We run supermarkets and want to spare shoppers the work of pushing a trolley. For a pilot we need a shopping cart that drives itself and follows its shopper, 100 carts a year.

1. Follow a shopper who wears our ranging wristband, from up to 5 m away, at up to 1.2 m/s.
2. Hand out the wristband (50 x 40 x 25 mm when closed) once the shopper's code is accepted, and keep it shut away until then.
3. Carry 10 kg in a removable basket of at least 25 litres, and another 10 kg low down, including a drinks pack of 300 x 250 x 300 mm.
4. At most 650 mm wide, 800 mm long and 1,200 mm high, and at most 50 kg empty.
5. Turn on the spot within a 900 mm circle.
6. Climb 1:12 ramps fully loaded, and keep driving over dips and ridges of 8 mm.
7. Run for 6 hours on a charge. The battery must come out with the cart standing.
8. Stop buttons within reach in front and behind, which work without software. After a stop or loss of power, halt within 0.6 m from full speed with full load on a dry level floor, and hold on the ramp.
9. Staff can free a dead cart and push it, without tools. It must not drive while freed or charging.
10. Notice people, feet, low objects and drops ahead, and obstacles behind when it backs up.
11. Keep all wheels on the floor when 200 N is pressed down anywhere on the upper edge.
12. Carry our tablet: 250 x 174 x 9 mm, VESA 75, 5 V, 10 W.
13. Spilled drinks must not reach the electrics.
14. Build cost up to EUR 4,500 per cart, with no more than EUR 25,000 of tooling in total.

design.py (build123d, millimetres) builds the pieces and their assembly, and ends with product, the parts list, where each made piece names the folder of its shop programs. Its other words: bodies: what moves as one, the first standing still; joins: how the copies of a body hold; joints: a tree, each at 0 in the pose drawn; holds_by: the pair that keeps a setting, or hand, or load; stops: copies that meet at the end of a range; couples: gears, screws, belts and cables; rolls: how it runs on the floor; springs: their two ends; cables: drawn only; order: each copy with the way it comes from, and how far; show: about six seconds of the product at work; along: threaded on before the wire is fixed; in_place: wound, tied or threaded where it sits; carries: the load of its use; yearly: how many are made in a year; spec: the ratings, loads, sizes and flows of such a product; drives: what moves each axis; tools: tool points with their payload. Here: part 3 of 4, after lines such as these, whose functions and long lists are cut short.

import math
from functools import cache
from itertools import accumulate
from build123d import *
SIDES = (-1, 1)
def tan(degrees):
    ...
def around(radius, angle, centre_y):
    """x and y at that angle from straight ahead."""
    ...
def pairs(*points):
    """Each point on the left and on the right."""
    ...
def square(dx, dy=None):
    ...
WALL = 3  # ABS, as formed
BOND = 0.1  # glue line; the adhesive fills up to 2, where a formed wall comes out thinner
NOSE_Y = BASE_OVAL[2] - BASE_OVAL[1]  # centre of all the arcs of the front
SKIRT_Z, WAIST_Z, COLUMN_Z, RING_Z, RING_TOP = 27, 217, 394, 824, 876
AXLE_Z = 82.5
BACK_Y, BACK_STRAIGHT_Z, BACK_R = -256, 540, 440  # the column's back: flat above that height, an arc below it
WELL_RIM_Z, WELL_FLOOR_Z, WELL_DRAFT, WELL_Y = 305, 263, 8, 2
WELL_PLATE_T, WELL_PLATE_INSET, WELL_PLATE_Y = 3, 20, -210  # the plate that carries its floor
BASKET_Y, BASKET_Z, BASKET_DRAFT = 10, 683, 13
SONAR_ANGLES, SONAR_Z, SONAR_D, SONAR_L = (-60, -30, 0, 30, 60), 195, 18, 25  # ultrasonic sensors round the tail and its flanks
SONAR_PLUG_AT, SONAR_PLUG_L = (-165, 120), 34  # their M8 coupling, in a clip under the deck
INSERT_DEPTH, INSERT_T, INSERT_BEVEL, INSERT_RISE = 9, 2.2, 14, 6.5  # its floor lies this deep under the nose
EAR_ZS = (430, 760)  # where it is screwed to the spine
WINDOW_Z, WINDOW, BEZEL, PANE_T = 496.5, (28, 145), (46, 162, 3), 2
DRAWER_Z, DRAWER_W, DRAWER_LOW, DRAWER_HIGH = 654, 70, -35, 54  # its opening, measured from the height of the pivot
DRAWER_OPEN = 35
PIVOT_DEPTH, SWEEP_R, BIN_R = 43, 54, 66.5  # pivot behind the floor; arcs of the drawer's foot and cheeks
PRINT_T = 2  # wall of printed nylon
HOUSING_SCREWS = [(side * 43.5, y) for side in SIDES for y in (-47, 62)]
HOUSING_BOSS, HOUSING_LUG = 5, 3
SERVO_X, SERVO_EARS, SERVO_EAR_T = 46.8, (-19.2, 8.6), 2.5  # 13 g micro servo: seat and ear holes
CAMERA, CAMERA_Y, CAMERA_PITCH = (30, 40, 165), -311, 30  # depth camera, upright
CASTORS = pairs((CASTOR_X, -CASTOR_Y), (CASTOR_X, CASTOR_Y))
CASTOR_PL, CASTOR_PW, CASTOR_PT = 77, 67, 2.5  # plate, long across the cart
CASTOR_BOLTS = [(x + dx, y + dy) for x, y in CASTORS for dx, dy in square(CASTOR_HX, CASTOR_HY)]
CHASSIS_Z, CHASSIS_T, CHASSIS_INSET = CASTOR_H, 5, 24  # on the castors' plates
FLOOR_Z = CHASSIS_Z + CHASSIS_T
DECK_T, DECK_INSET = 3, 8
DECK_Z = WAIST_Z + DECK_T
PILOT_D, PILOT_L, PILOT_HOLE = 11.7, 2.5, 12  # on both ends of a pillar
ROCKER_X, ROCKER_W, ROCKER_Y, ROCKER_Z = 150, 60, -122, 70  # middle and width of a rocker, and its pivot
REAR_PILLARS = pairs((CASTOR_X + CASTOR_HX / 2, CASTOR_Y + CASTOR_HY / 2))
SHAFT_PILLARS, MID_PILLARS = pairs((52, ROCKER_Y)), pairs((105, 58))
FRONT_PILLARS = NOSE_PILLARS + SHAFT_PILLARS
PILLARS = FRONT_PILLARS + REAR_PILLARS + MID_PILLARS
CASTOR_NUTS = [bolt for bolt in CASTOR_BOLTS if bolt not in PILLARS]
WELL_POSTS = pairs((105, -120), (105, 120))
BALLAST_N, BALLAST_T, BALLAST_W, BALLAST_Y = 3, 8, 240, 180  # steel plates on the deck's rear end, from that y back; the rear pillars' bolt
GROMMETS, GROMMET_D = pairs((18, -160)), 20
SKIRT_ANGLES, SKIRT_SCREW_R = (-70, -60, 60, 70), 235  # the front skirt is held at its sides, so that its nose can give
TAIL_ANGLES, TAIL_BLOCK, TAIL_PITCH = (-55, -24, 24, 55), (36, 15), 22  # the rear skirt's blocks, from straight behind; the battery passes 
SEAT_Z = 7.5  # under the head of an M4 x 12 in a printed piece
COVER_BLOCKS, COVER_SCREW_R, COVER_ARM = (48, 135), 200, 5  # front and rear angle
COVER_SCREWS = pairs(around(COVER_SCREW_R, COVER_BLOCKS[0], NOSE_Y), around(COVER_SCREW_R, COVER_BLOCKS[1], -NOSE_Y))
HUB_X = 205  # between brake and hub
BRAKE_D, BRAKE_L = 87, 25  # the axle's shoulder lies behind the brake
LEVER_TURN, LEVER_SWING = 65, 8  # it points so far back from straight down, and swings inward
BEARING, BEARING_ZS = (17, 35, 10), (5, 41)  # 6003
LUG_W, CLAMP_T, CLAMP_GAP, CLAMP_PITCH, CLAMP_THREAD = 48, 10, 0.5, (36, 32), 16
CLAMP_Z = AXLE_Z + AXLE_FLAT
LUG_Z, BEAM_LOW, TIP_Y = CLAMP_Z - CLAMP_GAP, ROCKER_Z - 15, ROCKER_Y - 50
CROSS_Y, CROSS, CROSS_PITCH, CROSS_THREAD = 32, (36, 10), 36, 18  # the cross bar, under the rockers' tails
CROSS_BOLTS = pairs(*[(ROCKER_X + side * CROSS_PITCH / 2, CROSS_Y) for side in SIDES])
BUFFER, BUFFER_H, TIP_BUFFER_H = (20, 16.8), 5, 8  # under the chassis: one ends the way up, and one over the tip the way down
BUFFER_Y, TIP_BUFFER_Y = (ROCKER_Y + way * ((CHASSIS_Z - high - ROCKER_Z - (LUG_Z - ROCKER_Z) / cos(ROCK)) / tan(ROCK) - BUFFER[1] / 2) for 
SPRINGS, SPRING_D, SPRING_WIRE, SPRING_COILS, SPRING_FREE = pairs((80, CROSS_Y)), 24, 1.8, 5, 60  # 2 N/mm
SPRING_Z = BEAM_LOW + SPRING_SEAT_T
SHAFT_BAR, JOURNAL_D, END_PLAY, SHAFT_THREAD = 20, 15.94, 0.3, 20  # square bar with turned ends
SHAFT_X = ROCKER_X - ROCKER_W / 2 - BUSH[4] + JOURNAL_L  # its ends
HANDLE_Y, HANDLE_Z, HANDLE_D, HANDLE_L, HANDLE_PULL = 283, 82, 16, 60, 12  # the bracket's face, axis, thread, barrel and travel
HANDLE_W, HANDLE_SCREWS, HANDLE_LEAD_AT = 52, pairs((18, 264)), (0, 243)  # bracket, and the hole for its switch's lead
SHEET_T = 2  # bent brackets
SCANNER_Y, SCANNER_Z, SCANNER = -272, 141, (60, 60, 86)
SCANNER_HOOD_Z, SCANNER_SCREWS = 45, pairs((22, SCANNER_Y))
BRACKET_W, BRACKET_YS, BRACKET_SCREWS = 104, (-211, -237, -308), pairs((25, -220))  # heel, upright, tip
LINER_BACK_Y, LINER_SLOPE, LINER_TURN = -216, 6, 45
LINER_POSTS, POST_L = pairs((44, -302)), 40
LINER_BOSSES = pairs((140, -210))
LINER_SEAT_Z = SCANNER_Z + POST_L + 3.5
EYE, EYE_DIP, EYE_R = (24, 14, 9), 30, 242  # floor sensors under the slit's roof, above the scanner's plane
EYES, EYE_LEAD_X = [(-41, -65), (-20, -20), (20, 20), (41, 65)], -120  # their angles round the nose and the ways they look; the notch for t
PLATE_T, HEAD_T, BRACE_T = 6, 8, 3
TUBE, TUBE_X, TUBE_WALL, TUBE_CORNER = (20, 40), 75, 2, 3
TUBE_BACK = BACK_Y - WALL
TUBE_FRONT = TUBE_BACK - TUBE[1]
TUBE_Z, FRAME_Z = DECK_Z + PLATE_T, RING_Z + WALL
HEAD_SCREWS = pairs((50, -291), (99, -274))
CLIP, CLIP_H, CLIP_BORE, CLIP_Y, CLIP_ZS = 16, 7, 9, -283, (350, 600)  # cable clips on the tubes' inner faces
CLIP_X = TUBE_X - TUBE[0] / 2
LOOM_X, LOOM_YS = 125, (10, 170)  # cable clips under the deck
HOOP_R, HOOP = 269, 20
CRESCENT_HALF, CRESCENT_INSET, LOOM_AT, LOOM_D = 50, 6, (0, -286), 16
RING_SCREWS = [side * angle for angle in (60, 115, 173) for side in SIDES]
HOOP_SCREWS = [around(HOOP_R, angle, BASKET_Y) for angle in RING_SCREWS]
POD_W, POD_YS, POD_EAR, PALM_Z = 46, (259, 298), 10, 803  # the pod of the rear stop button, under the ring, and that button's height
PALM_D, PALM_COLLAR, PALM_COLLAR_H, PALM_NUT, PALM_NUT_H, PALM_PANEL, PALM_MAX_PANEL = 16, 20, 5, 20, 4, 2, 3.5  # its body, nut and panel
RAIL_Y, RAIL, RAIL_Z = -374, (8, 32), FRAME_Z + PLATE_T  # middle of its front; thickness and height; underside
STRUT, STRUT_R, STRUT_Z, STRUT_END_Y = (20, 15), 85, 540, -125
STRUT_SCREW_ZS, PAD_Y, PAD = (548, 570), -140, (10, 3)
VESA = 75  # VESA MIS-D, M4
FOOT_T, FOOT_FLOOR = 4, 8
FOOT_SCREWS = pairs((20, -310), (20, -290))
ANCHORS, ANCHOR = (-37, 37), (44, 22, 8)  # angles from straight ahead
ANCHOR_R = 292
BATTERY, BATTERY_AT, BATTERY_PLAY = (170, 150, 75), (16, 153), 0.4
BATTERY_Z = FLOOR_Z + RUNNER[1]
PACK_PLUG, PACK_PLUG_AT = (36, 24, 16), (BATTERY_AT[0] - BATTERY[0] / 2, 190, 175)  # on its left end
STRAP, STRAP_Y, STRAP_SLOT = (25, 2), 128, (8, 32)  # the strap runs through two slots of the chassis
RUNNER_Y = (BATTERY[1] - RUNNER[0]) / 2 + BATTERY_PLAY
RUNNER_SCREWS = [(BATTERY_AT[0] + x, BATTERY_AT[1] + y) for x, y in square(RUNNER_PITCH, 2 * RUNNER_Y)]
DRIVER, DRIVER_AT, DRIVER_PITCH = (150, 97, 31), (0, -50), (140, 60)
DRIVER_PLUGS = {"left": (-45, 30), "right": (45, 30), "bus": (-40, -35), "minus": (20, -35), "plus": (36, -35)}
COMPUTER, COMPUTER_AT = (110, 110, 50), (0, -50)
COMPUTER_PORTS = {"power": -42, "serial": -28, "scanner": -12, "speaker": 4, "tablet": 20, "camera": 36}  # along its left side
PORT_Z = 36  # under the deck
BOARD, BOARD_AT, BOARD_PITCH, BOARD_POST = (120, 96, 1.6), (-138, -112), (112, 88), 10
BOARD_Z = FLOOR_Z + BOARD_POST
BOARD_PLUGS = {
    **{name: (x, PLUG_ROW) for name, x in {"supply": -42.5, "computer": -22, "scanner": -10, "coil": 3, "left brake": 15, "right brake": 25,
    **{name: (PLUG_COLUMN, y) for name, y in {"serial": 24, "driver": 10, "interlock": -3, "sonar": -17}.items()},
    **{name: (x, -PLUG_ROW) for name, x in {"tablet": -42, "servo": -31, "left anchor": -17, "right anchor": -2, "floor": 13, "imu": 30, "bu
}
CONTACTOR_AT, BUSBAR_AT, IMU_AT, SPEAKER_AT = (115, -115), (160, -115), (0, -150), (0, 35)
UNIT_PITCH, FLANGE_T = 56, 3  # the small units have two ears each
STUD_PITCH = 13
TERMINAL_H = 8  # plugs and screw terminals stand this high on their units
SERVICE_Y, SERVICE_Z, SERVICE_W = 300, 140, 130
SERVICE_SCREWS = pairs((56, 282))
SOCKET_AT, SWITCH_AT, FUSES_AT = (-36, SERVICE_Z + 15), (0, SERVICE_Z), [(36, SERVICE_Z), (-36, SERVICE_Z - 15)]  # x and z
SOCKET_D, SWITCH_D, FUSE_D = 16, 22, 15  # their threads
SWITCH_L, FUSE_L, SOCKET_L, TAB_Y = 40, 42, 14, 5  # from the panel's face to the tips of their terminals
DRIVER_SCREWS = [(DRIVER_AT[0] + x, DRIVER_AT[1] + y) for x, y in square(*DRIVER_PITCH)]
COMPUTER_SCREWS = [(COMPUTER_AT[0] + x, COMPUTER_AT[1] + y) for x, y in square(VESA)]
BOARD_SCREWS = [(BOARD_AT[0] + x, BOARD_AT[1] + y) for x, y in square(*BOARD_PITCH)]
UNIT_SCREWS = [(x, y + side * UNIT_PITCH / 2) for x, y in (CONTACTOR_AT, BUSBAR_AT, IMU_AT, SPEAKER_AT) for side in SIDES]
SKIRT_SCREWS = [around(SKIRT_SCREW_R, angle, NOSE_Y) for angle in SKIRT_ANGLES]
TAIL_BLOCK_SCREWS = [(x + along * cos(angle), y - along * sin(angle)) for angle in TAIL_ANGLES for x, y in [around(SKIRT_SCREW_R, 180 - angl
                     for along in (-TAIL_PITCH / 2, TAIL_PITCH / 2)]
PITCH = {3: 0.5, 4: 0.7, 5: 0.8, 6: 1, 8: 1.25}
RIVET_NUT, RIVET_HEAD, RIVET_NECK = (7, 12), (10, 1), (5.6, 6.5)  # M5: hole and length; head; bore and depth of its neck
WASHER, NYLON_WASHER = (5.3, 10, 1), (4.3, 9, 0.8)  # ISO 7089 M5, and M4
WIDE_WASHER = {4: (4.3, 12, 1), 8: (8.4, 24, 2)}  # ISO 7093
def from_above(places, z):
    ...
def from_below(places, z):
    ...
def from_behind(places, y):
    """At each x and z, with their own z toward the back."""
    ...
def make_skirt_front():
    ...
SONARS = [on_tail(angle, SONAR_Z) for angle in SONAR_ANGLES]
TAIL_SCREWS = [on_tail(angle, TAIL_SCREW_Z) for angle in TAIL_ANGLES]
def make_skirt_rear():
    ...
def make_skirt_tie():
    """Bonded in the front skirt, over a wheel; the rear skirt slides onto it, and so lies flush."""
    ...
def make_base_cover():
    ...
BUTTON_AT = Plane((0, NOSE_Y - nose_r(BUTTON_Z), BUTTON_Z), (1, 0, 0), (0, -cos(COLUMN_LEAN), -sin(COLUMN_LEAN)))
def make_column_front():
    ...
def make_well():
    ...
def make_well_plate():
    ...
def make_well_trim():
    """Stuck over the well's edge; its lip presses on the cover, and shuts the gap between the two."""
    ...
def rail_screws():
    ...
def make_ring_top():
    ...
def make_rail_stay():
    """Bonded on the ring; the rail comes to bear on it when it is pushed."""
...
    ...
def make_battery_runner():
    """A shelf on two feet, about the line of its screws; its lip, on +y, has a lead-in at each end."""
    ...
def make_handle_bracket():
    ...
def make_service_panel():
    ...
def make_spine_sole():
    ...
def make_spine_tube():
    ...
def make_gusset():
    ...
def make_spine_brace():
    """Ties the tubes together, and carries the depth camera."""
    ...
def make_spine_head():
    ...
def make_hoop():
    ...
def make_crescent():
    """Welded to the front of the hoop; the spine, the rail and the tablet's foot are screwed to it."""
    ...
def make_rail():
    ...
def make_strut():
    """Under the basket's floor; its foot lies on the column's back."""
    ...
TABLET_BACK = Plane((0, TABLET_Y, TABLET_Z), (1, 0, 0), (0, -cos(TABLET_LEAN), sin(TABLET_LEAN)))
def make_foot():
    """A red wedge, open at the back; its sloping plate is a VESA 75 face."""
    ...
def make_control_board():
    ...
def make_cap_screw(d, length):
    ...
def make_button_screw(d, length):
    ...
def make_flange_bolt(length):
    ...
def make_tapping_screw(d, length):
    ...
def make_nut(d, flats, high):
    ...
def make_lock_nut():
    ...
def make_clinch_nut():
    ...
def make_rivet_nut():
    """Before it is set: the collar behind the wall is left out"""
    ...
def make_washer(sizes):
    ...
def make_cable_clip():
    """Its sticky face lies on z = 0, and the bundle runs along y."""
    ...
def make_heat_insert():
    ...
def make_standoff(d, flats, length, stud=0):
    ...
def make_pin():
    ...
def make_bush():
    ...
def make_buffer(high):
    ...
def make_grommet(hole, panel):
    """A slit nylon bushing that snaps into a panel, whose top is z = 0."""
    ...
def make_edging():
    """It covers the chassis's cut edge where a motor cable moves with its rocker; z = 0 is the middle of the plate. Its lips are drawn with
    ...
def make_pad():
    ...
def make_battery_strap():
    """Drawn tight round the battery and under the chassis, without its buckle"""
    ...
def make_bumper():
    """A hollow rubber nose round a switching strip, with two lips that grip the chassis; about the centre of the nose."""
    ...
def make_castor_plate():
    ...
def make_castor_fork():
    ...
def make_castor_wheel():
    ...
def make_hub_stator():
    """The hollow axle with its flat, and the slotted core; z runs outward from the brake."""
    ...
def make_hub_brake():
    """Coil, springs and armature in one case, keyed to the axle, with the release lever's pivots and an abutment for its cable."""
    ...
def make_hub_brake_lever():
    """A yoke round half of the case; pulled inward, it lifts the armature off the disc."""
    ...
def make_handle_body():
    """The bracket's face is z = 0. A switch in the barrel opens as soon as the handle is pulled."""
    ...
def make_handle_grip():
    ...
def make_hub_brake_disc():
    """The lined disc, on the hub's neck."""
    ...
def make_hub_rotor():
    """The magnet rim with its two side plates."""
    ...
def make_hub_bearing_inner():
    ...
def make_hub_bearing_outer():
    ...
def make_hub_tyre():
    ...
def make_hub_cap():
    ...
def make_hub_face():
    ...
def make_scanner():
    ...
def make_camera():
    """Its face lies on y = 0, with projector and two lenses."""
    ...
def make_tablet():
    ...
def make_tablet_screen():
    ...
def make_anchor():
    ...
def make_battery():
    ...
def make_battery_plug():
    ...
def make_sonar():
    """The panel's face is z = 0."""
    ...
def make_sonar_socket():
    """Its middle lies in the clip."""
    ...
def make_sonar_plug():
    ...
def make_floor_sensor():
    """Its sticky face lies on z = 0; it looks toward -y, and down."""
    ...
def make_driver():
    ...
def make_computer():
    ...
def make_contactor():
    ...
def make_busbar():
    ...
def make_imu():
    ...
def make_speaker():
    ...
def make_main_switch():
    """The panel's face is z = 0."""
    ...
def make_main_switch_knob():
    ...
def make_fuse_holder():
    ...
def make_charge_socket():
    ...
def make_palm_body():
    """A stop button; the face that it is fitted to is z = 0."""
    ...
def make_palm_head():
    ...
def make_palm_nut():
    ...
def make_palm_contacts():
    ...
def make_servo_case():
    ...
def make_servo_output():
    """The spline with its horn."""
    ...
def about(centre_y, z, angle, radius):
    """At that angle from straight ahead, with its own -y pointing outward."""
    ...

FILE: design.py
HUBS = [Location((side * HUB_X, 0, AXLE_Z), (0, 0, 90 - 90 * side)) * Rot(Y=90) for side in SIDES]
BRAKES = [hub * Rot(Z=side * LEVER_TURN) for hub, side in zip(HUBS, SIDES)]
ROCKERS = pairs((ROCKER_X, 0))
EDGINGS = [Location((0, 0, CHASSIS_Z + CHASSIS_T / 2), (0, 0, 90 - 90 * side)) for side in SIDES]
SPRING_SEATS = from_below(SPRINGS, CHASSIS_Z) + from_above(SPRINGS, BEAM_LOW)
HANDLE = Location((0, HANDLE_Y, HANDLE_Z), (-90, 0, 0))
CLAMP_SCREWS = [(x + dx, dy) for x, _ in ROCKERS for dx, dy in square(*CLAMP_PITCH)]
BUSH_PLACES = [Location((x + face * ROCKER_W / 2, ROCKER_Y, ROCKER_Z), (0, 90 * face, 0)) for x, _ in ROCKERS for face in SIDES]
SHAFT_ENDS = [Location((side * SHAFT_X, ROCKER_Y, ROCKER_Z), (0, 90 * side, 0)) for side in SIDES]
CASTOR_PLACES = [Location((x, y, CHASSIS_Z), (0, 0, -90)) for x, y in CASTORS]
SKIRT_PLACES = [about(NOSE_Y, FLOOR_Z, angle, SKIRT_SCREW_R) for angle in SKIRT_ANGLES]
TAIL_PLACES = [about(-NOSE_Y, FLOOR_Z, 180 - angle, SKIRT_SCREW_R) for angle in TAIL_ANGLES]
EYE_PLACES = [Location((*around(EYE_R, angle, NOSE_Y), WAIST_Z), (0, 0, way)) for angle, way in EYES]
RUNNERS = [Location((*BATTERY_AT, FLOOR_Z), (0, 0, 90 - 90 * side)) * Pos(Y=RUNNER_Y) for side in SIDES]
SONAR_COUPLING = Location((*SONAR_PLUG_AT, WAIST_Z - CLIP_H), (-90, 0, 0))
RING_PLACES = [about(BASKET_Y, FRAME_Z + HOOP, angle, HOOP_R) for angle in RING_SCREWS]
ANCHOR_PLACES = [about(BASKET_Y, RING_TOP - WALL - BOND, angle, ANCHOR_R) for angle in ANCHORS]
SOCKET, SWITCH, *FUSES = from_behind([SOCKET_AT, SWITCH_AT, *FUSES_AT], SERVICE_Y)
DRAWER = PIVOT.location * Rot(X=DRAWER_OPEN)
SERVO_AT = PIVOT.location * Plane((SERVO_X, 0, 0), (0, 1, 0), (-1, 0, 0)).location
BRACE_Y = CAMERA_Y + CAMERA[1] + BRACE_T
STRUT_SCREWS = pairs(*[(TUBE_X, z) for z in STRUT_SCREW_ZS])
LOW_EARS, HIGH_EARS = (pairs((TUBE_X, z)) for z in EAR_ZS)
CLIP_PLACES = [Plane((x, CLIP_Y, z), (0, 1, 0), (-x, 0, 0)).location for z in CLIP_ZS for x, _ in pairs((CLIP_X, 0))]
CLIP_PLACES += from_below(pairs(*[(LOOM_X, y) for y in LOOM_YS]) + [SONAR_PLUG_AT], WAIST_Z)
STOPS, STOP_NUT_GAPS = (BUTTON_AT.location, PALM_AT), (0.2, 0)  # front and rear; the column is round behind the front one's nut
SONAR_NUT_Z = -WALL - 0.4 - 4

if __name__ == "__main__":
    castor_plate, castor_fork, castor_wheel = make_castor_plate(), make_castor_fork(), make_castor_wheel()
    stator, rotor, tyre, cap, face = make_hub_stator(), make_hub_rotor(), make_hub_tyre(), make_hub_cap(), make_hub_face()
    inner_ring, outer_ring = make_hub_bearing_inner(), make_hub_bearing_outer()
    brake, brake_disc, brake_lever = make_hub_brake(), make_hub_brake_disc(), make_hub_brake_lever()
    pillar, rocker, packer, clamp, bush = make_pillar(), make_rocker(), make_packer(), make_axle_clamp(), make_bush()
    buffer, tip_buffer, spring, spring_seat = make_buffer(BUFFER_H), make_buffer(TIP_BUFFER_H), make_spring(), make_spring_seat()
    runner, tail_block, floor_sensor = make_battery_runner(), make_tail_block(), make_floor_sensor()
    lock_nut, clinch_nut, heat_insert = make_lock_nut(), make_clinch_nut(), make_heat_insert()
    board_post, liner_post, long_post = make_standoff(3, 5.5, BOARD_POST, 6), make_standoff(3, 5.5, POST_L), make_standoff(4, 7, POST_L, 8)
    skirt_block, cover_block_front, ring_block = make_skirt_block(), make_cover_block_front(), make_ring_block()
    spine_tube, gusset, strut, pad, anchor, grommet = make_spine_tube(), make_gusset(), make_strut(), make_pad(), make_anchor(), make_grommet(GROMMET_D, DECK_T)
    rivet_nut, clip, skirt_tie, sonar, fuse_holder = make_rivet_nut(), make_cable_clip(), make_skirt_tie(), make_sonar(), make_fuse_holder()
    washer, nylon_washer, shell_washer, shaft_washer = map(make_washer, (WASHER, NYLON_WASHER, WIDE_WASHER[4], WIDE_WASHER[8]))
    fuse_nut, sonar_nut = make_nut(FUSE_D, 18, 3), make_nut(SONAR_D, 24, 4)
    assembly = Compound(children=[
        Location((0, 0, CHASSIS_Z)) * make_chassis(),  # Chassis-1
        *[place * castor_plate for place in from_above(CASTORS, CHASSIS_Z)],  # Castor plate
        *[place * castor_fork for place in CASTOR_PLACES],  # Castor fork

        *[place * castor_wheel for place in CASTOR_PLACES],  # Castor wheel
        *[place * make_cap_screw(8, 20) for place in from_below(CASTOR_BOLTS, CHASSIS_Z - CASTOR_PT)],  # Castor bolt
        *[place * lock_nut for place in from_above(CASTOR_NUTS, FLOOR_Z)],  # Castor nut
        *[place * pillar for place in from_above(PILLARS, FLOOR_Z - PILOT_L)],  # Pillar
        *[place * make_flange_bolt(20) for place in from_below(MID_PILLARS, CHASSIS_Z) + from_above(MID_PILLARS, DECK_Z)],  # Pillar bolt
        *[place * stator for place in HUBS],  # Hub motor stator
        *[place * rotor for place in HUBS],  # Hub motor rotor
        *[place * brake for place in BRAKES],  # Hub brake
        *[place * brake_lever for place in BRAKES],  # Hub brake lever
        *[place * brake_disc for place in HUBS],  # Hub brake disc
        *[place * Pos(Z=z) * inner_ring for place in HUBS for z in BEARING_ZS],  # Hub bearing inner ring
        *[place * Pos(Z=z) * outer_ring for place in HUBS for z in BEARING_ZS],  # Hub bearing outer ring
        *[place * tyre for place in HUBS],  # Tyre
        *[place * cap for place in HUBS],  # Hub cap
        *[place * face for place in HUBS],  # Hub face
        *[place * rocker for place in from_above(ROCKERS, 0)],  # Rocker
        *[place * clamp for place in from_above(ROCKERS, CLAMP_Z)],  # Axle clamp
        *[place * make_cap_screw(5, 25) for place in from_above(CLAMP_SCREWS, CLAMP_Z + CLAMP_T)],  # Clamp screw
        *[place * bush for place in BUSH_PLACES],  # Bush
        Location((0, 0, BEAM_LOW - CROSS[1])) * make_cross_bar(),  # Cross bar-1
        *[place * make_flange_bolt(25) for place in from_below(CROSS_BOLTS, BEAM_LOW - CROSS[1])],  # Cross bar bolt
        *[place * spring for place in from_above(SPRINGS, SPRING_Z)],  # Spring
        *[place * spring_seat for place in SPRING_SEATS],  # Spring seat
        *[place * Pos(Z=SEAT_Z) * make_cap_screw(4, 12) for place in SPRING_SEATS],  # Spring seat screw
        *[place * buffer for place in from_above(pairs((ROCKER_X, BUFFER_Y)), CHASSIS_Z)],  # Buffer
        *[place * tip_buffer for place in from_above(pairs((ROCKER_X, TIP_BUFFER_Y)), CHASSIS_Z)],  # Tip buffer
        Location((-SHAFT_X, ROCKER_Y, ROCKER_Z), (0, 90, 0)) * make_rocker_shaft(),  # Rocker shaft-1
        *[place * packer for place in from_below(SHAFT_PILLARS, CHASSIS_Z)],  # Packer
        *[place * make_cap_screw(8, 60) for place in from_below(SHAFT_PILLARS, ROCKER_Z - SHAFT_BAR / 2)],  # Shaft bolt
        *[place * shaft_washer for place in SHAFT_ENDS],  # Shaft washer
        *[place * Pos(Z=WIDE_WASHER[8][2]) * make_cap_screw(8, 20) for place in SHAFT_ENDS],  # Shaft screw with thread lock
        Location((0, 0, CHASSIS_Z)) * make_handle_bracket(),  # Handle bracket-1
        *[place * make_cap_screw(4, 8) for place in from_below(HANDLE_SCREWS, CHASSIS_Z - SHEET_T)],  # Handle bracket screw
        HANDLE * make_handle_body(),  # Release handle body-1
        HANDLE * make_handle_grip(),  # Release handle-1
        HANDLE * Pos(Z=-SHEET_T - 4) * make_nut(HANDLE_D, 21, 4),  # Release handle nut-1
        Location((*HANDLE_LEAD_AT, FLOOR_Z)) * make_grommet(LOOM_D, CHASSIS_T),  # Chassis grommet-1
        *[place * make_edging() for place in EDGINGS],  # Grommet strip
        Location((0, NOSE_Y, CHASSIS_Z + CHASSIS_T / 2)) * make_bumper(),  # Contact strip-1
        *[place * runner for place in RUNNERS],  # Battery runner
        *[place * make_cap_screw(4, 12) for place in from_above(RUNNER_SCREWS, FLOOR_Z + SEAT_Z)],  # Runner screw
        Location((*BATTERY_AT, BATTERY_Z)) * make_battery(),  # Battery-1
        Plane(PACK_PLUG_AT, (0, 1, 0), (-1, 0, 0)).location * make_battery_plug(),  # Battery plug-1
        Location((BATTERY_AT[0], STRAP_Y, CHASSIS_Z)) * make_battery_strap(),  # Battery strap-1
        Location((*DRIVER_AT, FLOOR_Z)) * make_driver(),  # Motor driver-1
        Location((*CONTACTOR_AT, FLOOR_Z)) * make_contactor(),  # Contactor-1
        Location((*BUSBAR_AT, FLOOR_Z)) * make_busbar(),  # Minus busbar-1
        Location((*IMU_AT, FLOOR_Z)) * make_imu(),  # Inertial sensor-1
        Location((*SPEAKER_AT, FLOOR_Z)) * make_speaker(),  # Speaker-1
        *[place * make_cap_screw(4, 8) for place in from_above(DRIVER_SCREWS + UNIT_SCREWS, FLOOR_Z + FLANGE_T)],  # Unit screw with thread lock
        *[place * board_post for place in from_above(BOARD_SCREWS, FLOOR_Z)],  # Board standoff
        Location((*BOARD_AT, BOARD_Z)) * make_control_board(),  # Control board-1
        *[place * make_cap_screw(3, 6) for place in from_above(BOARD_SCREWS, BOARD_Z + BOARD[2])],  # Board screw
        Location((0, 0, FLOOR_Z)) * make_service_panel(),  # Service panel-1
        SWITCH * make_main_switch(),  # Main switch-1
        SWITCH * make_main_switch_knob(),  # Main switch knob-1
        SWITCH * make_nut(SWITCH_D, 27, 4),  # Main switch nut-1
        FUSES[0] * fuse_holder,  # Main fuse holder-1
        FUSES[0] * Pos(Z=-SHEET_T - 3) * fuse_nut,  # Main fuse holder nut-1
        FUSES[1] * fuse_holder,  # Board fuse holder-1
        FUSES[1] * Pos(Z=-SHEET_T - 3) * fuse_nut,  # Board fuse holder nut-1
        SOCKET * make_charge_socket(),  # Charging socket-1
        SOCKET * make_nut(SOCKET_D, 18, 2),  # Charging socket nut-1
        Location((0, 0, FLOOR_Z)) * make_scanner_bracket(),  # Scanner bracket-1
        *[place * make_cap_screw(4, 8) for place in from_above(SERVICE_SCREWS + BRACKET_SCREWS, FLOOR_Z + SHEET_T)],  # Bracket screw
        Location((0, SCANNER_Y, SCANNER_Z)) * make_scanner(),  # Laser scanner-1
        *[place * liner_post for place in from_above(LINER_POSTS, SCANNER_Z)],  # Liner standoff
        *[place * make_cap_screw(3, 6) for place in from_below(SCANNER_SCREWS + LINER_POSTS, SCANNER_Z - SHEET_T)],  # Scanner screw
        Location((0, 0, 0), (0, 0, -LINER_TURN)) * make_slit_liner(),  # Slit liner-1
        *[place * make_button_screw(3, 8) for place in from_above(LINER_POSTS, LINER_SEAT_Z)],  # Liner screw
        Location((0, 0, WAIST_Z)) * make_deck(),  # Deck-1
        *[Location((0, 0, DECK_Z + k * BALLAST_T)) * make_ballast_plate() for k in range(BALLAST_N)],  # Ballast plate
        *[place * make_flange_bolt(40) for place in from_above(REAR_PILLARS, DECK_Z + BALLAST_N * BALLAST_T)],  # Ballast bolt
        *[place * make_tapping_screw(2.9, 9.5) for place in from_above(LINER_BOSSES, DECK_Z)],  # Liner top screw
        *[place * clinch_nut for place in from_below(WELL_POSTS + COVER_SCREWS, WAIST_Z)],  # Clinch nut
        *[place * grommet for place in from_above(GROMMETS, DECK_Z)],  # Deck grommet
        Location((*COMPUTER_AT, WAIST_Z), (0, 0, -90)) * make_computer(),  # Computer-1
        *[place * make_cap_screw(4, 8) for place in from_above(COMPUTER_SCREWS, DECK_Z)],  # Computer screw
        *[place * floor_sensor for place in EYE_PLACES],  # Floor sensor
        SONAR_COUPLING * make_sonar_socket(),  # Sonar socket-1
        SONAR_COUPLING * make_sonar_plug(),  # Sonar plug-1
        Location((0, 0, DECK_Z)) * make_spine_sole(),  # Spine sole-1
        *[place * spine_tube for place in from_above(pairs((TUBE_X, TUBE_BACK - TUBE[1] / 2)), TUBE_Z)],  # Spine tube
        *[Plane.YZ.offset(side * TUBE_X - PLATE_T / 2).location * gusset for side in SIDES],  # Gusset
        Location((0, BRACE_Y, WINDOW_Z), (90, 0, 0)) * make_spine_brace(),  # Spine brace-1
        Location((0, 0, FRAME_Z - HEAD_T)) * make_spine_head(),  # Spine head-1
        *[place * rivet_nut for place in from_behind(STRUT_SCREWS, TUBE_BACK)],  # Rivet nut
        *[place * clip for place in CLIP_PLACES],  # Cable clip
        *[place * make_flange_bolt(25) for place in from_above(FRONT_PILLARS, TUBE_Z)],  # Spine bolt
        Location((0, CAMERA_Y, WINDOW_Z)) * make_camera(),  # Depth camera-1
        *[place * make_cap_screw(4, 8) for place in from_behind([(0, WINDOW_Z + side * CAMERA_PITCH / 2) for side in SIDES], BRACE_Y)],  # Camera screw
        Location() * make_base_cover(),  # Base cover-1
        Location() * make_insert_lower(),  # Lower insert-1
        *[cover_block_at(side, 0) * cover_block_front for side in SIDES],  # Front cover block
        cover_block_at(-1, 1) * make_cover_block_left(),  # Left cover block-1
        cover_block_at(1, 1) * make_cover_block_right(),  # Right cover block-1
        *[place * shell_washer for place in from_above(COVER_SCREWS, DECK_Z + COVER_ARM)],  # Cover washer
        *[place * make_cap_screw(4, 12) for place in from_above(COVER_SCREWS, DECK_Z + COVER_ARM + WIDE_WASHER[4][2])],  # Cover screw
        *[place * long_post for place in from_above(WELL_POSTS, DECK_Z)],  # Well standoff
        Location((0, 0, WELL_FLOOR_Z - WELL_PLATE_T)) * make_well_plate(),  # Well plate-1
        Location() * make_well(),  # Well-1
        *[place * nylon_washer for place in from_above(WELL_POSTS, WELL_FLOOR_Z + WALL)],  # Well sealing washer
        *[place * make_button_screw(4, 12) for place in from_above(WELL_POSTS, WELL_FLOOR_Z + WALL + NYLON_WASHER[2])],  # Well screw
        Location() * make_well_trim(),  # Well seal-1
        Location() * make_column_front(),  # Column front-1
        Location() * make_insert_upper(),  # Upper insert-1
        *[place * heat_insert for place in from_behind(LOW_EARS + HIGH_EARS, TUBE_FRONT)],  # Ear insert
        WINDOW_FACE.offset(-PANE_T).location * make_pane(),  # Camera window-1
        PIVOT.location * make_drawer_housing(),  # Drawer housing-1
        *[PIVOT.location * place * make_tapping_screw(2.9, 9.5) for place in from_below(HOUSING_SCREWS, PIVOT_DEPTH - INSERT_T - HOUSING_BOSS - HOUSING_LUG)],  # Housing screw
        DRAWER * make_drawer_front(),  # Drawer front-1
        DRAWER * make_drawer_bin(),  # Drawer bin-1
        PIVOT.location * across(-DRAWER_W / 2 - PRINT_T - 4).location * make_pin(),  # Drawer pin-1
        SERVO_AT * make_servo_case(),  # Servo case-1
        SERVO_AT * make_servo_output(),  # Servo horn-1
        *[SERVO_AT * place * make_tapping_screw(2, 10) for place in from_below([(x, 0) for x in SERVO_EARS], 0)],  # Servo screw
        *[place * make_palm_body() for place in STOPS],  # Stop button body
        *[place * make_palm_head() for place in STOPS],  # Stop button
        *[place * Pos(Z=PALM_PANEL - WALL - gap) * make_palm_nut() for place, gap in zip(STOPS, STOP_NUT_GAPS)],  # Stop button nut
        *[place * make_palm_contacts() for place in STOPS],  # Stop button contacts
        *[place * make_cap_screw(4, 45) for place in from_behind(LOW_EARS, TUBE_BACK)],  # Low column screw
        Location() * make_column_back(),  # Column back-1
        *[place * make_cap_screw(4, 50) for place in from_behind(HIGH_EARS, BACK_Y)],  # High column screw
        *[place * washer for k in (0, 1) for place in from_behind(STRUT_SCREWS, TUBE_BACK + RIVET_HEAD[1] + k * WASHER[2])],  # Strut washer
        *[place * strut for place in from_above(pairs((TUBE_X, 0)), 0)],  # Strut
        *[place * make_button_screw(5, 30) for place in from_behind(STRUT_SCREWS, BACK_Y + STRUT[1])],  # Strut screw
        *[place * pad for place in from_below(pairs((TUBE_X, PAD_Y)), BASKET_Z - PAD[1])],  # Basket pad
        Location((0, 0, RING_Z)) * make_ring_bottom(),  # Ring bottom-1
        Location((0, BASKET_Y, FRAME_Z)) * make_hoop(),  # Hoop-1
        Location((0, 0, FRAME_Z)) * make_crescent(),  # Crescent-1
        Location((*LOOM_AT, RAIL_Z)) * make_grommet(LOOM_D, PLATE_T),  # Ring grommet-1
        *[place * make_cap_screw(8, 16) for place in from_above(HEAD_SCREWS, RAIL_Z)],  # Head screw
        Location((0, 0, RAIL_Z)) * make_rail(),  # Rail-1
        *[place * make_button_screw(4, 12) for place in from_below(rail_screws(), FRAME_Z)],  # Rail screw
        *[place * long_post for place in from_above(FOOT_SCREWS, RAIL_Z)],  # Foot standoff
        Location() * make_ring_top(),  # Ring top-1
        Location() * make_rail_stay(),  # Rail stay-1
        Location() * make_collar_left(),  # Left rail collar-1
        Location() * make_collar_right(),  # Right rail collar-1
        *[place * ring_block for place in RING_PLACES],  # Ring block
        *[place * heat_insert for place in from_below(HOOP_SCREWS, FRAME_Z + HOOP)],  # Ring insert
        *[place * make_button_screw(4, 30) for place in from_below(HOOP_SCREWS[:-2], RING_Z)],  # Ring screw
        Location() * make_stop_pod(),  # Stop pod-1
        *[place * make_button_screw(4, 40) for place in from_below(HOOP_SCREWS[-2:], RING_Z - POD_EAR)],  # Pod screw
        *[place * anchor for place in ANCHOR_PLACES],  # Tracking anchor
        Location() * make_foot(),  # Tablet foot-1
        *[place * make_cap_screw(4, 16) for place in from_above(FOOT_SCREWS, RING_TOP + FOOT_FLOOR)],  # Foot screw
        TABLET_BACK.location * make_tablet(),  # Tablet-1
        TABLET_BACK.location * make_tablet_screen(),  # Tablet screen-1
        *[TABLET_BACK.location * place * make_button_screw(4, 8) for place in from_below(square(VESA), -FOOT_T)],  # Tablet screw with thread lock
        Location() * make_skirt_front(),  # Front skirt-1
        Location() * make_skirt_rear(),  # Rear skirt-1
        *[Rot(Z=90 - 90 * side) * skirt_tie for side in SIDES],  # Skirt tie
        *[place.location * sonar for place in SONARS],  # Ultrasonic sensor
        *[place.offset(SONAR_NUT_Z).location * sonar_nut for place in SONARS],  # Ultrasonic sensor nut
        *[place * skirt_block for place in SKIRT_PLACES],  # Skirt block
        *[place * heat_insert for place in from_below(SKIRT_SCREWS, FLOOR_Z)],  # Skirt insert
        *[place * shell_washer for place in from_below(SKIRT_SCREWS, CHASSIS_Z)],  # Skirt washer
        *[place * make_cap_screw(4, 12) for place in from_below(SKIRT_SCREWS, CHASSIS_Z - WIDE_WASHER[4][2])],  # Skirt screw
        *[place * tail_block for place in TAIL_PLACES],  # Tail block
        *[place * make_cap_screw(4, 12) for place in from_above(TAIL_BLOCK_SCREWS, FLOOR_Z + SEAT_Z)],  # Tail block screw
        *[place.offset(-WALL).location * heat_insert for place in TAIL_SCREWS],  # Tail insert
        *[place.location * shell_washer for place in TAIL_SCREWS],  # Tail washer
        *[place.offset(WIDE_WASHER[4][2]).location * make_button_screw(4, 10) for place in TAIL_SCREWS],  # Tail screw
        Location((0, BASKET_Y, 0)) * make_basket(),  # Basket-1
    ])


def made(folder, material, finish, **words):
    return {"folder": folder, "material": material, "finish": finish, **words}


def bought(name, material, finish, grams, *threads, **words):
    return {"bought": name, "material": material, "finish": finish, "grams": grams, **({"threads": list(threads)} if threads else {}), **words}


def thread(d, start, end, pitch=None, male=False):
    return {"male": male, "d": d, "pitch": pitch or PITCH[d], "from": list(start), "to": list(end)}


def axial(d, z0, z1, pitch=None, male=False):
    return thread(d, (0, 0, z0), (0, 0, z1), pitch, male)


def copies(name, *numbers):
    """copies("Pin", 3, 4) is Pin-3 and Pin-4."""
    return [f"{name}-{n}" for n in numbers]


def first(name, count, skip=0):
    return copies(name, *range(skip + 1, skip + count + 1))


def xyz(v):
    return [round(c, 3) + 0.0 for c in Vector(v)]


UP, DOWN, AHEAD, BEHIND, LEFT, RIGHT = (0, 0, 1), (0, 0, -1), (0, -1, 0), (0, 1, 0), (-1, 0, 0), (1, 0, 0)


def put(names, way=None, travel=30):
    step = {"put": [names] if isinstance(names, str) else names}
    return {**step, "from": xyz(way), "travel": travel} if way is not None else step


def group(name, way, travel, *steps):
    """Built aside, and then put in as one."""
    return [{"group": name, "steps": list(steps)}, put("@" + name, way, travel)]


def cable(d, finish, *corners, start="frame", end="frame", bend=3.3):
    """Straight runs between the corners, which are rounded at a radius of `bend` diameters."""
    corners = [Vector(p) for p in corners]
    ways = [(b - a).normalized() for a, b in zip(corners, corners[1:])]
    through = [[start, xyz(corners[0]), xyz(ways[0])]]
    for corner, before, after in zip(corners[1:], ways, ways[1:]):
        reach = bend * d * tan(before.get_angle(after) / 2)
        through += [["frame", xyz(corner - before * reach), xyz(before)], ["frame", xyz(corner + after * reach), xyz(after)]]
    return {"d": d, "finish": finish, "through": through + [[end, xyz(corners[-1]), xyz(ways[-1])]]}


def rise(point, z):
    """A terminal that looks up, and the corner above it."""
    return [point, (*point[:2], z)]


def fall(point, z):
    return rise(point, z)[::-1]


def plug(name, dx=0):
    return BOARD_AT[0] + BOARD_PLUGS[name][0] + dx, BOARD_AT[1] + BOARD_PLUGS[name][1], BOARD_Z + BOARD[2]


def driver_plug(name):
    return DRIVER_AT[0] + DRIVER_PLUGS[name][0], DRIVER_AT[1] + DRIVER_PLUGS[name][1], FLOOR_Z + DRIVER[2] + TERMINAL_H


def port(name, x):
    """A corner at x, beside one of the computer's sockets, and that socket."""
    return [(at, COMPUTER_AT[1] - COMPUTER_PORTS[name], WAIST_Z - PORT_Z) for at in (x, COMPUTER_AT[0] - COMPUTER[1] / 2 - 2)]


def driver_side(name, side):
    """A corner beside one of the driver's motor terminals, and the way in from there."""
    x, y, z = driver_plug(name)
    return [(x + side * out, y, z - TERMINAL_H / 2) for out in (30, 7)]


def pack_plug(dz, y):
    """Out of the back of the battery's plug, to a corner at y."""
    x, middle, z = PACK_PLUG_AT
    return [(x - PACK_PLUG[2] / 2, at, z + dz) for at in (middle + PACK_PLUG[0] / 2, y)]


def socket_pin(dx, dz, y):
    """A pin of the charging socket, and a corner ahead of it at y."""
    return [(SOCKET_AT[0] + dx, at, SOCKET_AT[1] + dz) for at in (SERVICE_Y - SOCKET_L, y)]


def terminal(at, length, dx, dz):
    """A terminal behind the service panel, and the corner ahead of it."""
    return [(at[0] + dx, y, at[1] + dz) for y in (SERVICE_Y - length, TURN_Y)]


def under_deck(x, back, front, dz=0):
    """Forward through a row of clips."""
    return [(x, y, WAIST_Z - CLIP_H + dz) for y in (back, front)]


def stud(unit_at, unit, k):
    return unit_at[0], unit_at[1] + k * STUD_PITCH, FLOOR_Z + unit[2] + TERMINAL_H


def up_column(side, dx, dy, top, at=None):
    """Through a grommet of the deck, forward under the well, and up through the clips on a tube of the spine."""
    (gx, gy), (x, y) = GROMMETS[side > 0], at or (side * (CLIP_X - CLIP_H) + 0.55 * dx, CLIP_Y + 0.55 * dy)
    return [(gx + dx, gy + dy, 243 + dy), (x, y, 243 + dy), (x, y, top)]


def below_grommet(side, dx, dy, z):
    return GROMMETS[side > 0][0] + dx, GROMMETS[side > 0][1] + dy, z


def into_ring(dx, dy, z):
    x, y = LOOM_AT[0] + dx, LOOM_AT[1] + dy
    return [(x, y, 806), (x, y, z)]


def in_ring(radius, angle, z):
    return *around(radius, angle, BASKET_Y), z


def behind_eye(k, dx):
    """The back of a floor sensor, and a corner behind it."""
    return on(EYE_PLACES[k], (dx, EYE[1] / 2, -4), (dx, EYE[1] / 2 + 11, -4))


def on(place, *points):
    return [(place * Location(p)).position for p in points]


RED, BLACK, GREY = "red plastic", "black rubber", "grey plastic"
TURN_Y, LANE_Y = 243, 235
SCANNER_BACK = SCANNER_Y + SCANNER[1] / 2
BRAKE_LEADS = pairs((HUB_X - BRAKE_L / 2, 0, AXLE_Z + BRAKE_D / 2))

HUB_MOTOR = "6.5 inch brushless hub motor, direct drive, 24 V 250 W, 6.5 N m, Hall sensors, 1024-line encoder and spring-applied brake 4 N m, 24 V 8 W, with hand release"
CASTOR = "swivel castor, top plate 77 x 67, 75 x 25 rubber, 60 kg"
RELEASE = "locking pull handle, M16, 12 mm travel, turn to unlock, with two Bowden cables and a normally closed switch"
SERVO_NAME = "13 g micro servo with horn and potentiometer, metal gears, 5 V, 0.18 N m"
PALM = "emergency stop button 16 mm, 30 mm head, twist release, 2 NC"
MASTER = "battery master switch, rotary, 48 V 50 A, M22 bush"
FUSE_HOLDERS = {"Main": "panel fuse holder 6.3 x 32 with 30 A fuse, M15", "Board": "panel fuse holder 6.3 x 32 with 5 A fuse, M15"}
PACK = "lithium-ion battery pack 25.9 V 20.8 Ah, 7S8P, with protection board, 40 A fuse, thermistor, a charge port behind its own fuse and diode, and a keyed 5-pole plug"
SONAR = "ultrasonic distance sensor M18, 0.05 to 2 m, 60 degree beam, 5 V 0.1 W, RS485"
COUPLING = "M8 cable coupling, A-coded, 4 pins, 30 V 3 A"
GX16 = "GX16 charging socket, 5 pins, 5 A"
TABLET_NAME = "10.1 inch touchscreen tablet, 5 V 10 W, VESA 75"
LONG_POST = bought("brass hexagon spacer M4 x 40, male-female", "brass", "brass", 14.4, axial(4, -1.05, -8, male=True), axial(4, POST_L, POST_L - 8))
WHITE, SILVER, RED_PAINT, DARK = "white paint", "#b4b2ae paint", "#cc1f2b paint", "black plastic"
ALUMINIUM, SHEET, STEEL, STRONG_STEEL, SHAFT_STEEL = "aluminium 6061-T6", "aluminium 5052-H32", "mild steel S235", "structural steel S355", "steel C45"
NAMES = ("left", "right")
CASTOR_NAMES = [f"{end} {side} castor" for end in ("front", "rear") for side in NAMES]


def flange_bolt(length, plain, grams):
    return bought(f"hex flange bolt M8 x {length}, class 8.8, zinc plated, DIN 6921", "steel, class 8.8", "zinc steel", grams, axial(8, -plain, -length, male=True))


def motor_parts(k):
    """What stands still in hub motor k, and what turns."""
    rings = (2 * k - 1, 2 * k)
    return ([f"Hub motor stator-{k}", f"Hub brake-{k}", *copies("Hub bearing inner ring", *rings)],
            [f"Hub motor rotor-{k}", f"Hub brake disc-{k}", *copies("Hub bearing outer ring", *rings), f"Tyre-{k}", f"Hub cap-{k}", f"Hub face-{k}"])


def rocker_steps(k, outward):
    return [*group(f"rocker {k}", outward, 70, put(f"Rocker-{k}"), put(f"Bush-{2 * k - 1}", LEFT), put(f"Bush-{2 * k}", RIGHT)),
            put(f"Shaft washer-{k}", outward), put(f"Shaft screw with thread lock-{k}", outward)]

def wheel_steps(k, outward):
    return [put([*sum(motor_parts(k), []), f"Hub brake lever-{k}"], outward, 150), put(f"Axle clamp-{k}", UP, 150), put(first("Clamp screw", 4, 4 * k - 4), UP, 150)]


def block_steps(name, ways, travel, inserts):
    """Each block gets its insert, and goes onto the chassis before its half of the skirt."""
    return [step for n, (way, insert) in enumerate(zip(ways, inserts), 1)
            for step in group(f"{name.lower()} block {n}", way, travel, put(f"{name} block-{n}"), put(f"{name} insert-{n}", insert))]


product = {
    "name": "Shopping cart following robot",
    "yearly": 100,
    # Screws that clamp metal to metal get medium thread lock; those that touch ABS have a nylon patch. Most are listed plain
    "pieces": {
        "Front skirt": made("skirt_front", "ABS", SILVER),
        "Rear skirt": made("skirt_rear", "ABS", SILVER),
        "Base cover": made("base_cover", "ABS", WHITE),
        "Well": made("well", "ABS", SILVER),
        "Column front": made("column_front", "ABS", WHITE),
        "Column back": made("column_back", "ABS", WHITE),
        "Ring top": made("ring_top", "ABS", WHITE),
        "Ring bottom": made("ring_bottom", "ABS", WHITE),
        "Basket": made("basket", "ABS", SILVER),
        "Upper insert": made("insert_upper", "PA12", SILVER),
        "Lower insert": made("insert_lower", "PA12", SILVER),
        "Camera window": made("pane", "acrylic", "#10161c plastic"),  # a tinted grade that passes infrared
        "Drawer front": made("drawer_front", "PA12", SILVER),
        "Drawer bin": made("drawer_bin", "PA12", DARK),
        "Drawer housing": made("drawer_housing", "PA12", DARK),
        "Slit liner": made("slit_liner", "PA12", RED_PAINT),
        "Tablet foot": made("foot", "PA12", RED_PAINT),
        "Skirt block": made("skirt_block", "PA12", GREY),
        "Tail block": made("tail_block", "PA12", GREY),
        "Battery runner": made("battery_runner", "PA12", GREY),
        "Spring seat": made("spring_seat", "PA12", GREY),
        "Stop pod": made("stop_pod", "PA12", "yellow paint"),
        "Front cover block": made("cover_block_front", "PA12", GREY),
        "Left cover block": made("cover_block_left", "PA12", GREY),
        "Right cover block": made("cover_block_right", "PA12", GREY),
        "Ring block": made("ring_block", "PA12", GREY),
        "Skirt tie": made("skirt_tie", "PA12", GREY),
        "Rail stay": made("rail_stay", "PA12", WHITE),
        "Left rail collar": made("collar_left", "PA12", SILVER),
        "Right rail collar": made("collar_right", "PA12", SILVER),
        "Chassis": made("chassis", ALUMINIUM, "aluminium"),
        "Deck": made("deck", ALUMINIUM, "black anodised aluminium"),
        "Ballast plate": made("ballast_plate", STEEL, "zinc steel"),
        "Pillar": made("pillar", ALUMINIUM, "aluminium"),
        "Well plate": made("well_plate", ALUMINIUM, "aluminium"),
        "Rocker": made("rocker", ALUMINIUM, "aluminium"),
        "Rocker shaft": made("rocker_shaft", SHAFT_STEEL, "nickel"),
        "Packer": made("packer", ALUMINIUM, "aluminium"),
        "Cross bar": made("cross_bar", STRONG_STEEL, "zinc steel"),
        "Spring": made("spring", "spring steel", "zinc steel"),
        "Axle clamp": made("axle_clamp", STRONG_STEEL, "zinc steel"),
        "Handle bracket": made("handle_bracket", SHEET, "aluminium"),
        "Scanner bracket": made("scanner_bracket", SHEET, "aluminium"),
        "Service panel": made("service_panel", SHEET, "black anodised aluminium"),
        "Spine sole": made("spine_sole", STEEL, "black paint"),
        "Spine tube": made("spine_tube", STEEL, "black paint"),
        "Gusset": made("gusset", STEEL, "black paint"),
        "Spine brace": made("spine_brace", STEEL, "black paint"),
        "Spine head": made("spine_head", STEEL, "black paint"),
        "Hoop": made("hoop", STEEL, "black paint"),
        "Crescent": made("crescent", STEEL, "black paint"),
        "Rail": made("rail", ALUMINIUM, "aluminium"),
        "Strut": made("strut", ALUMINIUM, "aluminium"),
        "Control board": made("control_board", "FR4", "green plastic"),
        "Hub motor stator": bought(HUB_MOTOR, "electrical steel and copper", "steel", 1290),
        "Hub motor rotor": bought(HUB_MOTOR, "aluminium, steel and magnets", "black paint", 1100),
        "Hub brake": bought(HUB_MOTOR, "steel and copper", "zinc steel", 620),
        "Hub brake lever": bought(HUB_MOTOR, "zinc steel", "zinc steel", 42),
        "Hub brake disc": bought(HUB_MOTOR, "aluminium and friction lining", "dark grey", 50),
        "Hub bearing inner ring": bought(HUB_MOTOR, "bearing steel", "steel", 16),
        "Hub bearing outer ring": bought(HUB_MOTOR, "bearing steel", "steel", 23),
        "Tyre": bought(HUB_MOTOR, "rubber", BLACK, 430),
        "Hub cap": bought(HUB_MOTOR, "aluminium", "chrome", 85),
        "Hub face": bought(HUB_MOTOR, "ABS", DARK, 18),
        "Castor plate": bought(CASTOR, "zinc steel", "zinc steel", 153),
        "Castor fork": bought(CASTOR, "zinc steel", "zinc steel", 194),
        "Castor wheel": bought(CASTOR, "rubber", "grey", 92),
        "Release handle body": bought(RELEASE, "zinc steel", "zinc steel", 90, axial(HANDLE_D, 0, -10, 1, True)),
        "Release handle": bought(RELEASE, "steel with a pa6 grip", RED, 35),
        "Release handle nut": bought(RELEASE, "zinc steel", "zinc steel", 5.5, axial(HANDLE_D, 0, 4, 1)),
        "Bush": bought("flanged plain bush 16 x 18 x 17, flange 24, plastic", "filled pa6 with solid lubricant", "dark grey plastic", 1.6),
        "Buffer": {"bought": "FOOT 20x5"},
        "Tip buffer": {"bought": "FOOT 20x8"},
        "Well seal": bought("self-adhesive EPDM edge trim 11 x 7 with a sealing lip, cut from the coil", "rubber EPDM", "#b4b2ae plastic", 50),
        "Basket pad": {"bought": "FOOT 10x3"},
        "Battery strap": bought("hook-and-loop cinch strap 25 x 700", "fabric", "black fabric", 16),
        "Chassis grommet": bought("nylon snap bushing for a 16 mm hole, 5 mm panel", "PA6", DARK, 0.8, flexible=True),
        "Grommet strip": bought("self-adhesive serrated nylon grommet strip for a 5 mm plate, 85 long", "PA6", DARK, 1.5, flexible=True),
        "Deck grommet": bought("nylon snap bushing for a 20 mm hole, 3 mm panel", "PA6", DARK, 0.8, flexible=True),
        "Ring grommet": bought("nylon snap bushing for a 16 mm hole, 6 mm panel", "PA6", DARK, 0.8, flexible=True),
        "Cable clip": bought("self-adhesive nylon cable clip for an 8 mm bundle", "PA6", "white plastic", 0.8),
        "Rivet nut": bought("blind rivet nut M5, flat head, sheet 0.5-3, steel", "zinc steel", "zinc steel", 2, axial(5, -RIVET_NECK[1], -RIVET_NUT[1])),
        "Battery": bought(PACK, "cells in a plastic case", "blue plastic", 3400),
        "Battery plug": bought(PACK, "pa6 and brass", DARK, 25),
        "Motor driver": bought("two-channel brushless servo driver 24 V, 2 x 15 A, 30 A peak, RS485", "aluminium", "black paint", 450),
        "Computer": bought("fanless embedded computer 12 V 20 W, VESA 75", "aluminium", "dark grey paint", 600, *[thread(4, (x, y, 0), (x, y, -7)) for x, y in square(VESA)]),
        "Contactor": bought("DC contactor 50 A, 24 V 3 W coil, with auxiliary contact", "plastic", DARK, 190),
        "Minus busbar": bought("busbar block, 3 studs, 60 A", "brass on plastic", DARK, 45),
        "Inertial sensor": bought("inertial sensor IMU in a case, 5 V 0.2 W, I2C", "aluminium", "red paint", 40),
        "Speaker": bought("USB loudspeaker in a case, 5 V 3 W", "plastic", DARK, 70),
        "Laser scanner": bought("planar laser scanner 270 degrees, 10 m, 12 V 4 W, Ethernet", "aluminium and polycarbonate", DARK, 250,
                                *[thread(3, (x, 0, 0), (x, 0, 6)) for x, _ in SCANNER_SCREWS]),
        "Depth camera": bought("structured-light depth camera 165 x 30 x 40, USB 5 V 2.4 W", "plastic", DARK, 300,
                               *[thread(4, (0, CAMERA[1], side * CAMERA_PITCH / 2), (0, CAMERA[1] - 7, side * CAMERA_PITCH / 2)) for side in SIDES]),
        "Tracking anchor": bought("ultra-wideband ranging anchor in a case, 5 V 0.5 W, RS485", "ABS", DARK, 12),
        "Ultrasonic sensor": bought(SONAR, "pbt", DARK, 14, axial(SONAR_D, 0, -SONAR_L, 1, True)),
        "Ultrasonic sensor nut": bought(SONAR, "pbt", DARK, 1.5, axial(SONAR_D, 0, 4, 1)),
        "Sonar socket": bought(COUPLING, "tpu and brass", DARK, 4),
        "Sonar plug": bought(COUPLING, "tpu and brass", DARK, 6),
        "Floor sensor": bought("time-of-flight distance sensor in a self-adhesive case, 8 x 8 zones, 60 x 60 degrees, 3.5 m, 5 V 0.3 W, RS485", "ABS", DARK, 4),
        "Contact strip": bought("clip-on safety contact edge switch for a 5 mm plate, 480 long, closes at 15 N, 8.2 kohm end resistor, 5 V", "rubber EPDM", BLACK, 50),
        "Tablet": bought(TABLET_NAME, "aluminium and glass", DARK, 560, *[thread(4, (x, y, 0), (x, y, 5)) for x, y in square(VESA)]),
        "Tablet screen": bought(TABLET_NAME, "glass", "#2a3350 plastic", 75),
        "Servo case": bought(SERVO_NAME, "pa6, glass-filled", DARK, 12.7),
        "Servo horn": bought(SERVO_NAME, "pom", "white plastic", 1.1),
        "Stop button body": bought(PALM, "pa6", DARK, 5, axial(PALM_D, -9.5, -0.5, 1, True)),
        "Stop button": bought(PALM, "pa6", RED, 6),
        "Stop button nut": bought(PALM, "pa6", GREY, 1.5, axial(PALM_D, -5.9, -PALM_PANEL, 1)),
        "Stop button contacts": bought(PALM, "pa6", GREY, 5),
        "Main switch": bought(MASTER, "pa6, glass-filled", DARK, 70, axial(SWITCH_D, -SHEET_T, 7, 1, True)),
        "Main switch knob": bought(MASTER, "pa6, glass-filled", RED, 4),
        "Main switch nut": bought(MASTER, "nickel brass", "nickel", 8, axial(SWITCH_D, 0, 4, 1)),
        **{f"{name} fuse holder": bought(unit, "phenolic", DARK, 16, axial(FUSE_D, 0, -12, 1, True)) for name, unit in FUSE_HOLDERS.items()},
        **{f"{name} fuse holder nut": bought(unit, "nickel brass", "nickel", 2.5, axial(FUSE_D, 0, 3, 1)) for name, unit in FUSE_HOLDERS.items()},
        "Charging socket": bought(GX16, "zinc alloy, nickel plated", "nickel", 12, axial(SOCKET_D, -SHEET_T, 9.5, 1, True)),
        "Charging socket nut": bought(GX16, "brass, nickel plated", "nickel", 1.4, axial(SOCKET_D, 0, 2, 1)),
        "Board standoff": bought("brass hexagon spacer M3 x 10, male-female", "brass", "brass", 2.2, axial(3, -0.75, -6, male=True), axial(3, BOARD_POST, 3)),
        "Liner standoff": bought("brass hexagon spacer M3 x 40, female-female", "brass", "brass", 8.2, axial(3, 0, 8), axial(3, POST_L, POST_L - 8)),
        "Well standoff": LONG_POST,
        "Foot standoff": LONG_POST,
        "Pillar bolt": flange_bolt(20, 2.5, 17.1),
        "Ballast bolt": flange_bolt(40, 18, 24.5),
        **{name: flange_bolt(25, 2.5, 18.7) for name in ("Spine bolt", "Cross bar bolt")},
        "Shaft washer": bought("large or penny washer ISO7093 M8, 24 x 2, zinc steel", "mild steel", "zinc steel", 6.23),
        **{name: bought("large or penny washer ISO7093 M4, 12 x 1, zinc steel", "mild steel", "zinc steel", 0.77) for name in ("Skirt washer", "Cover washer", "Tail washer")},
        "Well screw": {"bought": "ISO7380 M4x12", "finish": "stainless steel"},
        **{name: {"bought": standard} for standard, names in {
            "ISO4762 M3x6": ["Board screw", "Scanner screw"],
            "ISO4762 M4x8": ["Unit screw with thread lock", "Bracket screw", "Handle bracket screw", "Computer screw", "Camera screw"],
            "ISO4762 M4x12": ["Cover screw", "Skirt screw", "Tail block screw", "Runner screw", "Spring seat screw"],
            "ISO4762 M4x16": ["Foot screw"],
            "ISO4762 M4x45": ["Low column screw"],
            "ISO4762 M4x50": ["High column screw"],
            "ISO4762 M5x25": ["Clamp screw"],
            "ISO4762 M8x16": ["Head screw"],
            "ISO4762 M8x20": ["Shaft screw with thread lock", "Castor bolt"],
            "ISO4762 M8x60": ["Shaft bolt"],
            "ISO7380 M3x8": ["Liner screw"],
            "ISO7380 M4x8": ["Tablet screw with thread lock"],
            "ISO7380 M4x10": ["Tail screw"],
            "ISO7380 M4x12": ["Rail screw"],
            "ISO7380 M4x30": ["Ring screw"],
            "ISO7380 M4x40": ["Pod screw"],
            "ISO7380 M5x30": ["Strut screw"],
            "TAPPING 2x10": ["Servo screw"],
            "TAPPING 2.9x9.5": ["Liner top screw", "Housing screw"],
            "ISO7040 M8": ["Castor nut"],
            "ISO7089 M5": ["Strut washer"],
            "NYLON M4": ["Well sealing washer"],
            "CLINCH M4": ["Clinch nut"],
            "INSERT M4x6": ["Ear insert", "Ring insert", "Skirt insert", "Tail insert"],
            "ISO2338 3x12": ["Drawer pin"],
        }.items() for name in names},
    },
    "bodies": {
        "frame": ["Chassis-1"],
        "rockers": [*first("Rocker", 2), *first("Axle clamp", 2), *first("Clamp screw", 8), *first("Bush", 4), *motor_parts(1)[0], *motor_parts(2)[0],
                    "Cross bar-1", *first("Cross bar bolt", 4), *first("Spring seat", 2, 2), *first("Spring seat screw", 2, 2)],
        **{f"{name} brake lever": [f"Hub brake lever-{k}"] for k, name in enumerate(NAMES, 1)},
        "release handle": ["Release handle-1"],
        **{f"{name} wheel": motor_parts(k)[1] for k, name in enumerate(NAMES, 1)},
        **{f"{name} {part}": [f"Castor {part}-{k}"] for k, name in enumerate(CASTOR_NAMES, 1) for part in ("fork", "wheel")},
        "drawer": ["Drawer front-1", "Drawer bin-1", "Servo horn-1"],
        "stop button": ["Stop button-1"],
        "rear stop button": ["Stop button-2"],
        "switch knob": ["Main switch knob-1"],
    },
    "joins": [
        # MIG fillet welds
        *[[f"Spine tube-{k}", other, "weld"] for k in (1, 2) for other in ("Spine sole-1", "Spine head-1", "Spine brace-1", f"Gusset-{k}")],
        *[[f"Gusset-{k}", "Spine sole-1", "weld"] for k in (1, 2)],
        ["Hoop-1", "Crescent-1", "weld"],  # the hoop's own ends are butt-welded at the front
        # Gap-filling methacrylate adhesive, with the shell held on 0.6 shims at its seams; pads, buffers, trim, clips, anchors and floor sensors are self-adhesive
        *[[name, "Front skirt-1", "glue"] for name in first("Skirt block", 4) + first("Skirt tie", 2)],
        *[[name, "Base cover-1", "glue"] for name in (*first("Front cover block", 2), "Left cover block-1", "Right cover block-1", "Lower insert-1")],
        *[[name, "Ring top-1", "glue"] for name in (*first("Ring block", 6), *first("Tracking anchor", 2), "Rail stay-1", "Left rail collar-1", "Right rail collar-1")],
        *[[name, "Chassis-1", "glue"] for name in first("Buffer", 2) + first("Tip buffer", 2) + first("Grommet strip", 2)],
        *[[name, "Deck-1", "glue"] for name in first("Cable clip", 5, 4) + first("Floor sensor", 4)],
        ["Well seal-1", "Well-1", "glue"],
        *[[f"Basket pad-{k}", f"Strut-{k}", "glue"] for k in (1, 2)],
        ["Upper insert-1", "Column front-1", "glue"],
        ["Camera window-1", "Upper insert-1", "glue"],
        ["Drawer front-1", "Drawer bin-1", "glue"],
        ["Drawer pin-1", "Drawer housing-1", "glue"],
        *[[f"Cable clip-{k}", f"Spine tube-{2 - k % 2}", "glue"] for k in range(1, 5)],
        # Rivet nuts are pulled up behind the wall, and the knurled inserts are melted in
        *[[f"Rivet nut-{k}", f"Spine tube-{2 - k % 2}", "crimp"] for k in range(1, 5)],
        *[[f"{name} insert-{k}", f"{name} block-{k}", "press"] for name, count in (("Skirt", 4), ("Tail", 4), ("Ring", 6)) for k in range(1, count + 1)],
        *[[name, "Upper insert-1", "press"] for name in first("Ear insert", 4)],
        *[[name, "Deck-1", "press"] for name in first("Clinch nut", 8)],
        *[[f"Bush-{k}", f"Rocker-{(k + 1) // 2}", "press"] for k in range(1, 5)],
        *[[name, "Deck-1", "snap"] for name in first("Deck grommet", 2)],
        ["Ring grommet-1", "Crescent-1", "snap"],
        ["Chassis grommet-1", "Chassis-1", "snap"],
        ["Contact strip-1", "Chassis-1", "clamp"],
        ["Sonar socket-1", "Cable clip-9", "clamp"],
        *[["Battery strap-1", name, "tie"] for name in ("Battery-1", "Chassis-1")],
        *[["Basket-1", name, "rests"] for name in ("Ring top-1", *first("Basket pad", 2))],
    ],
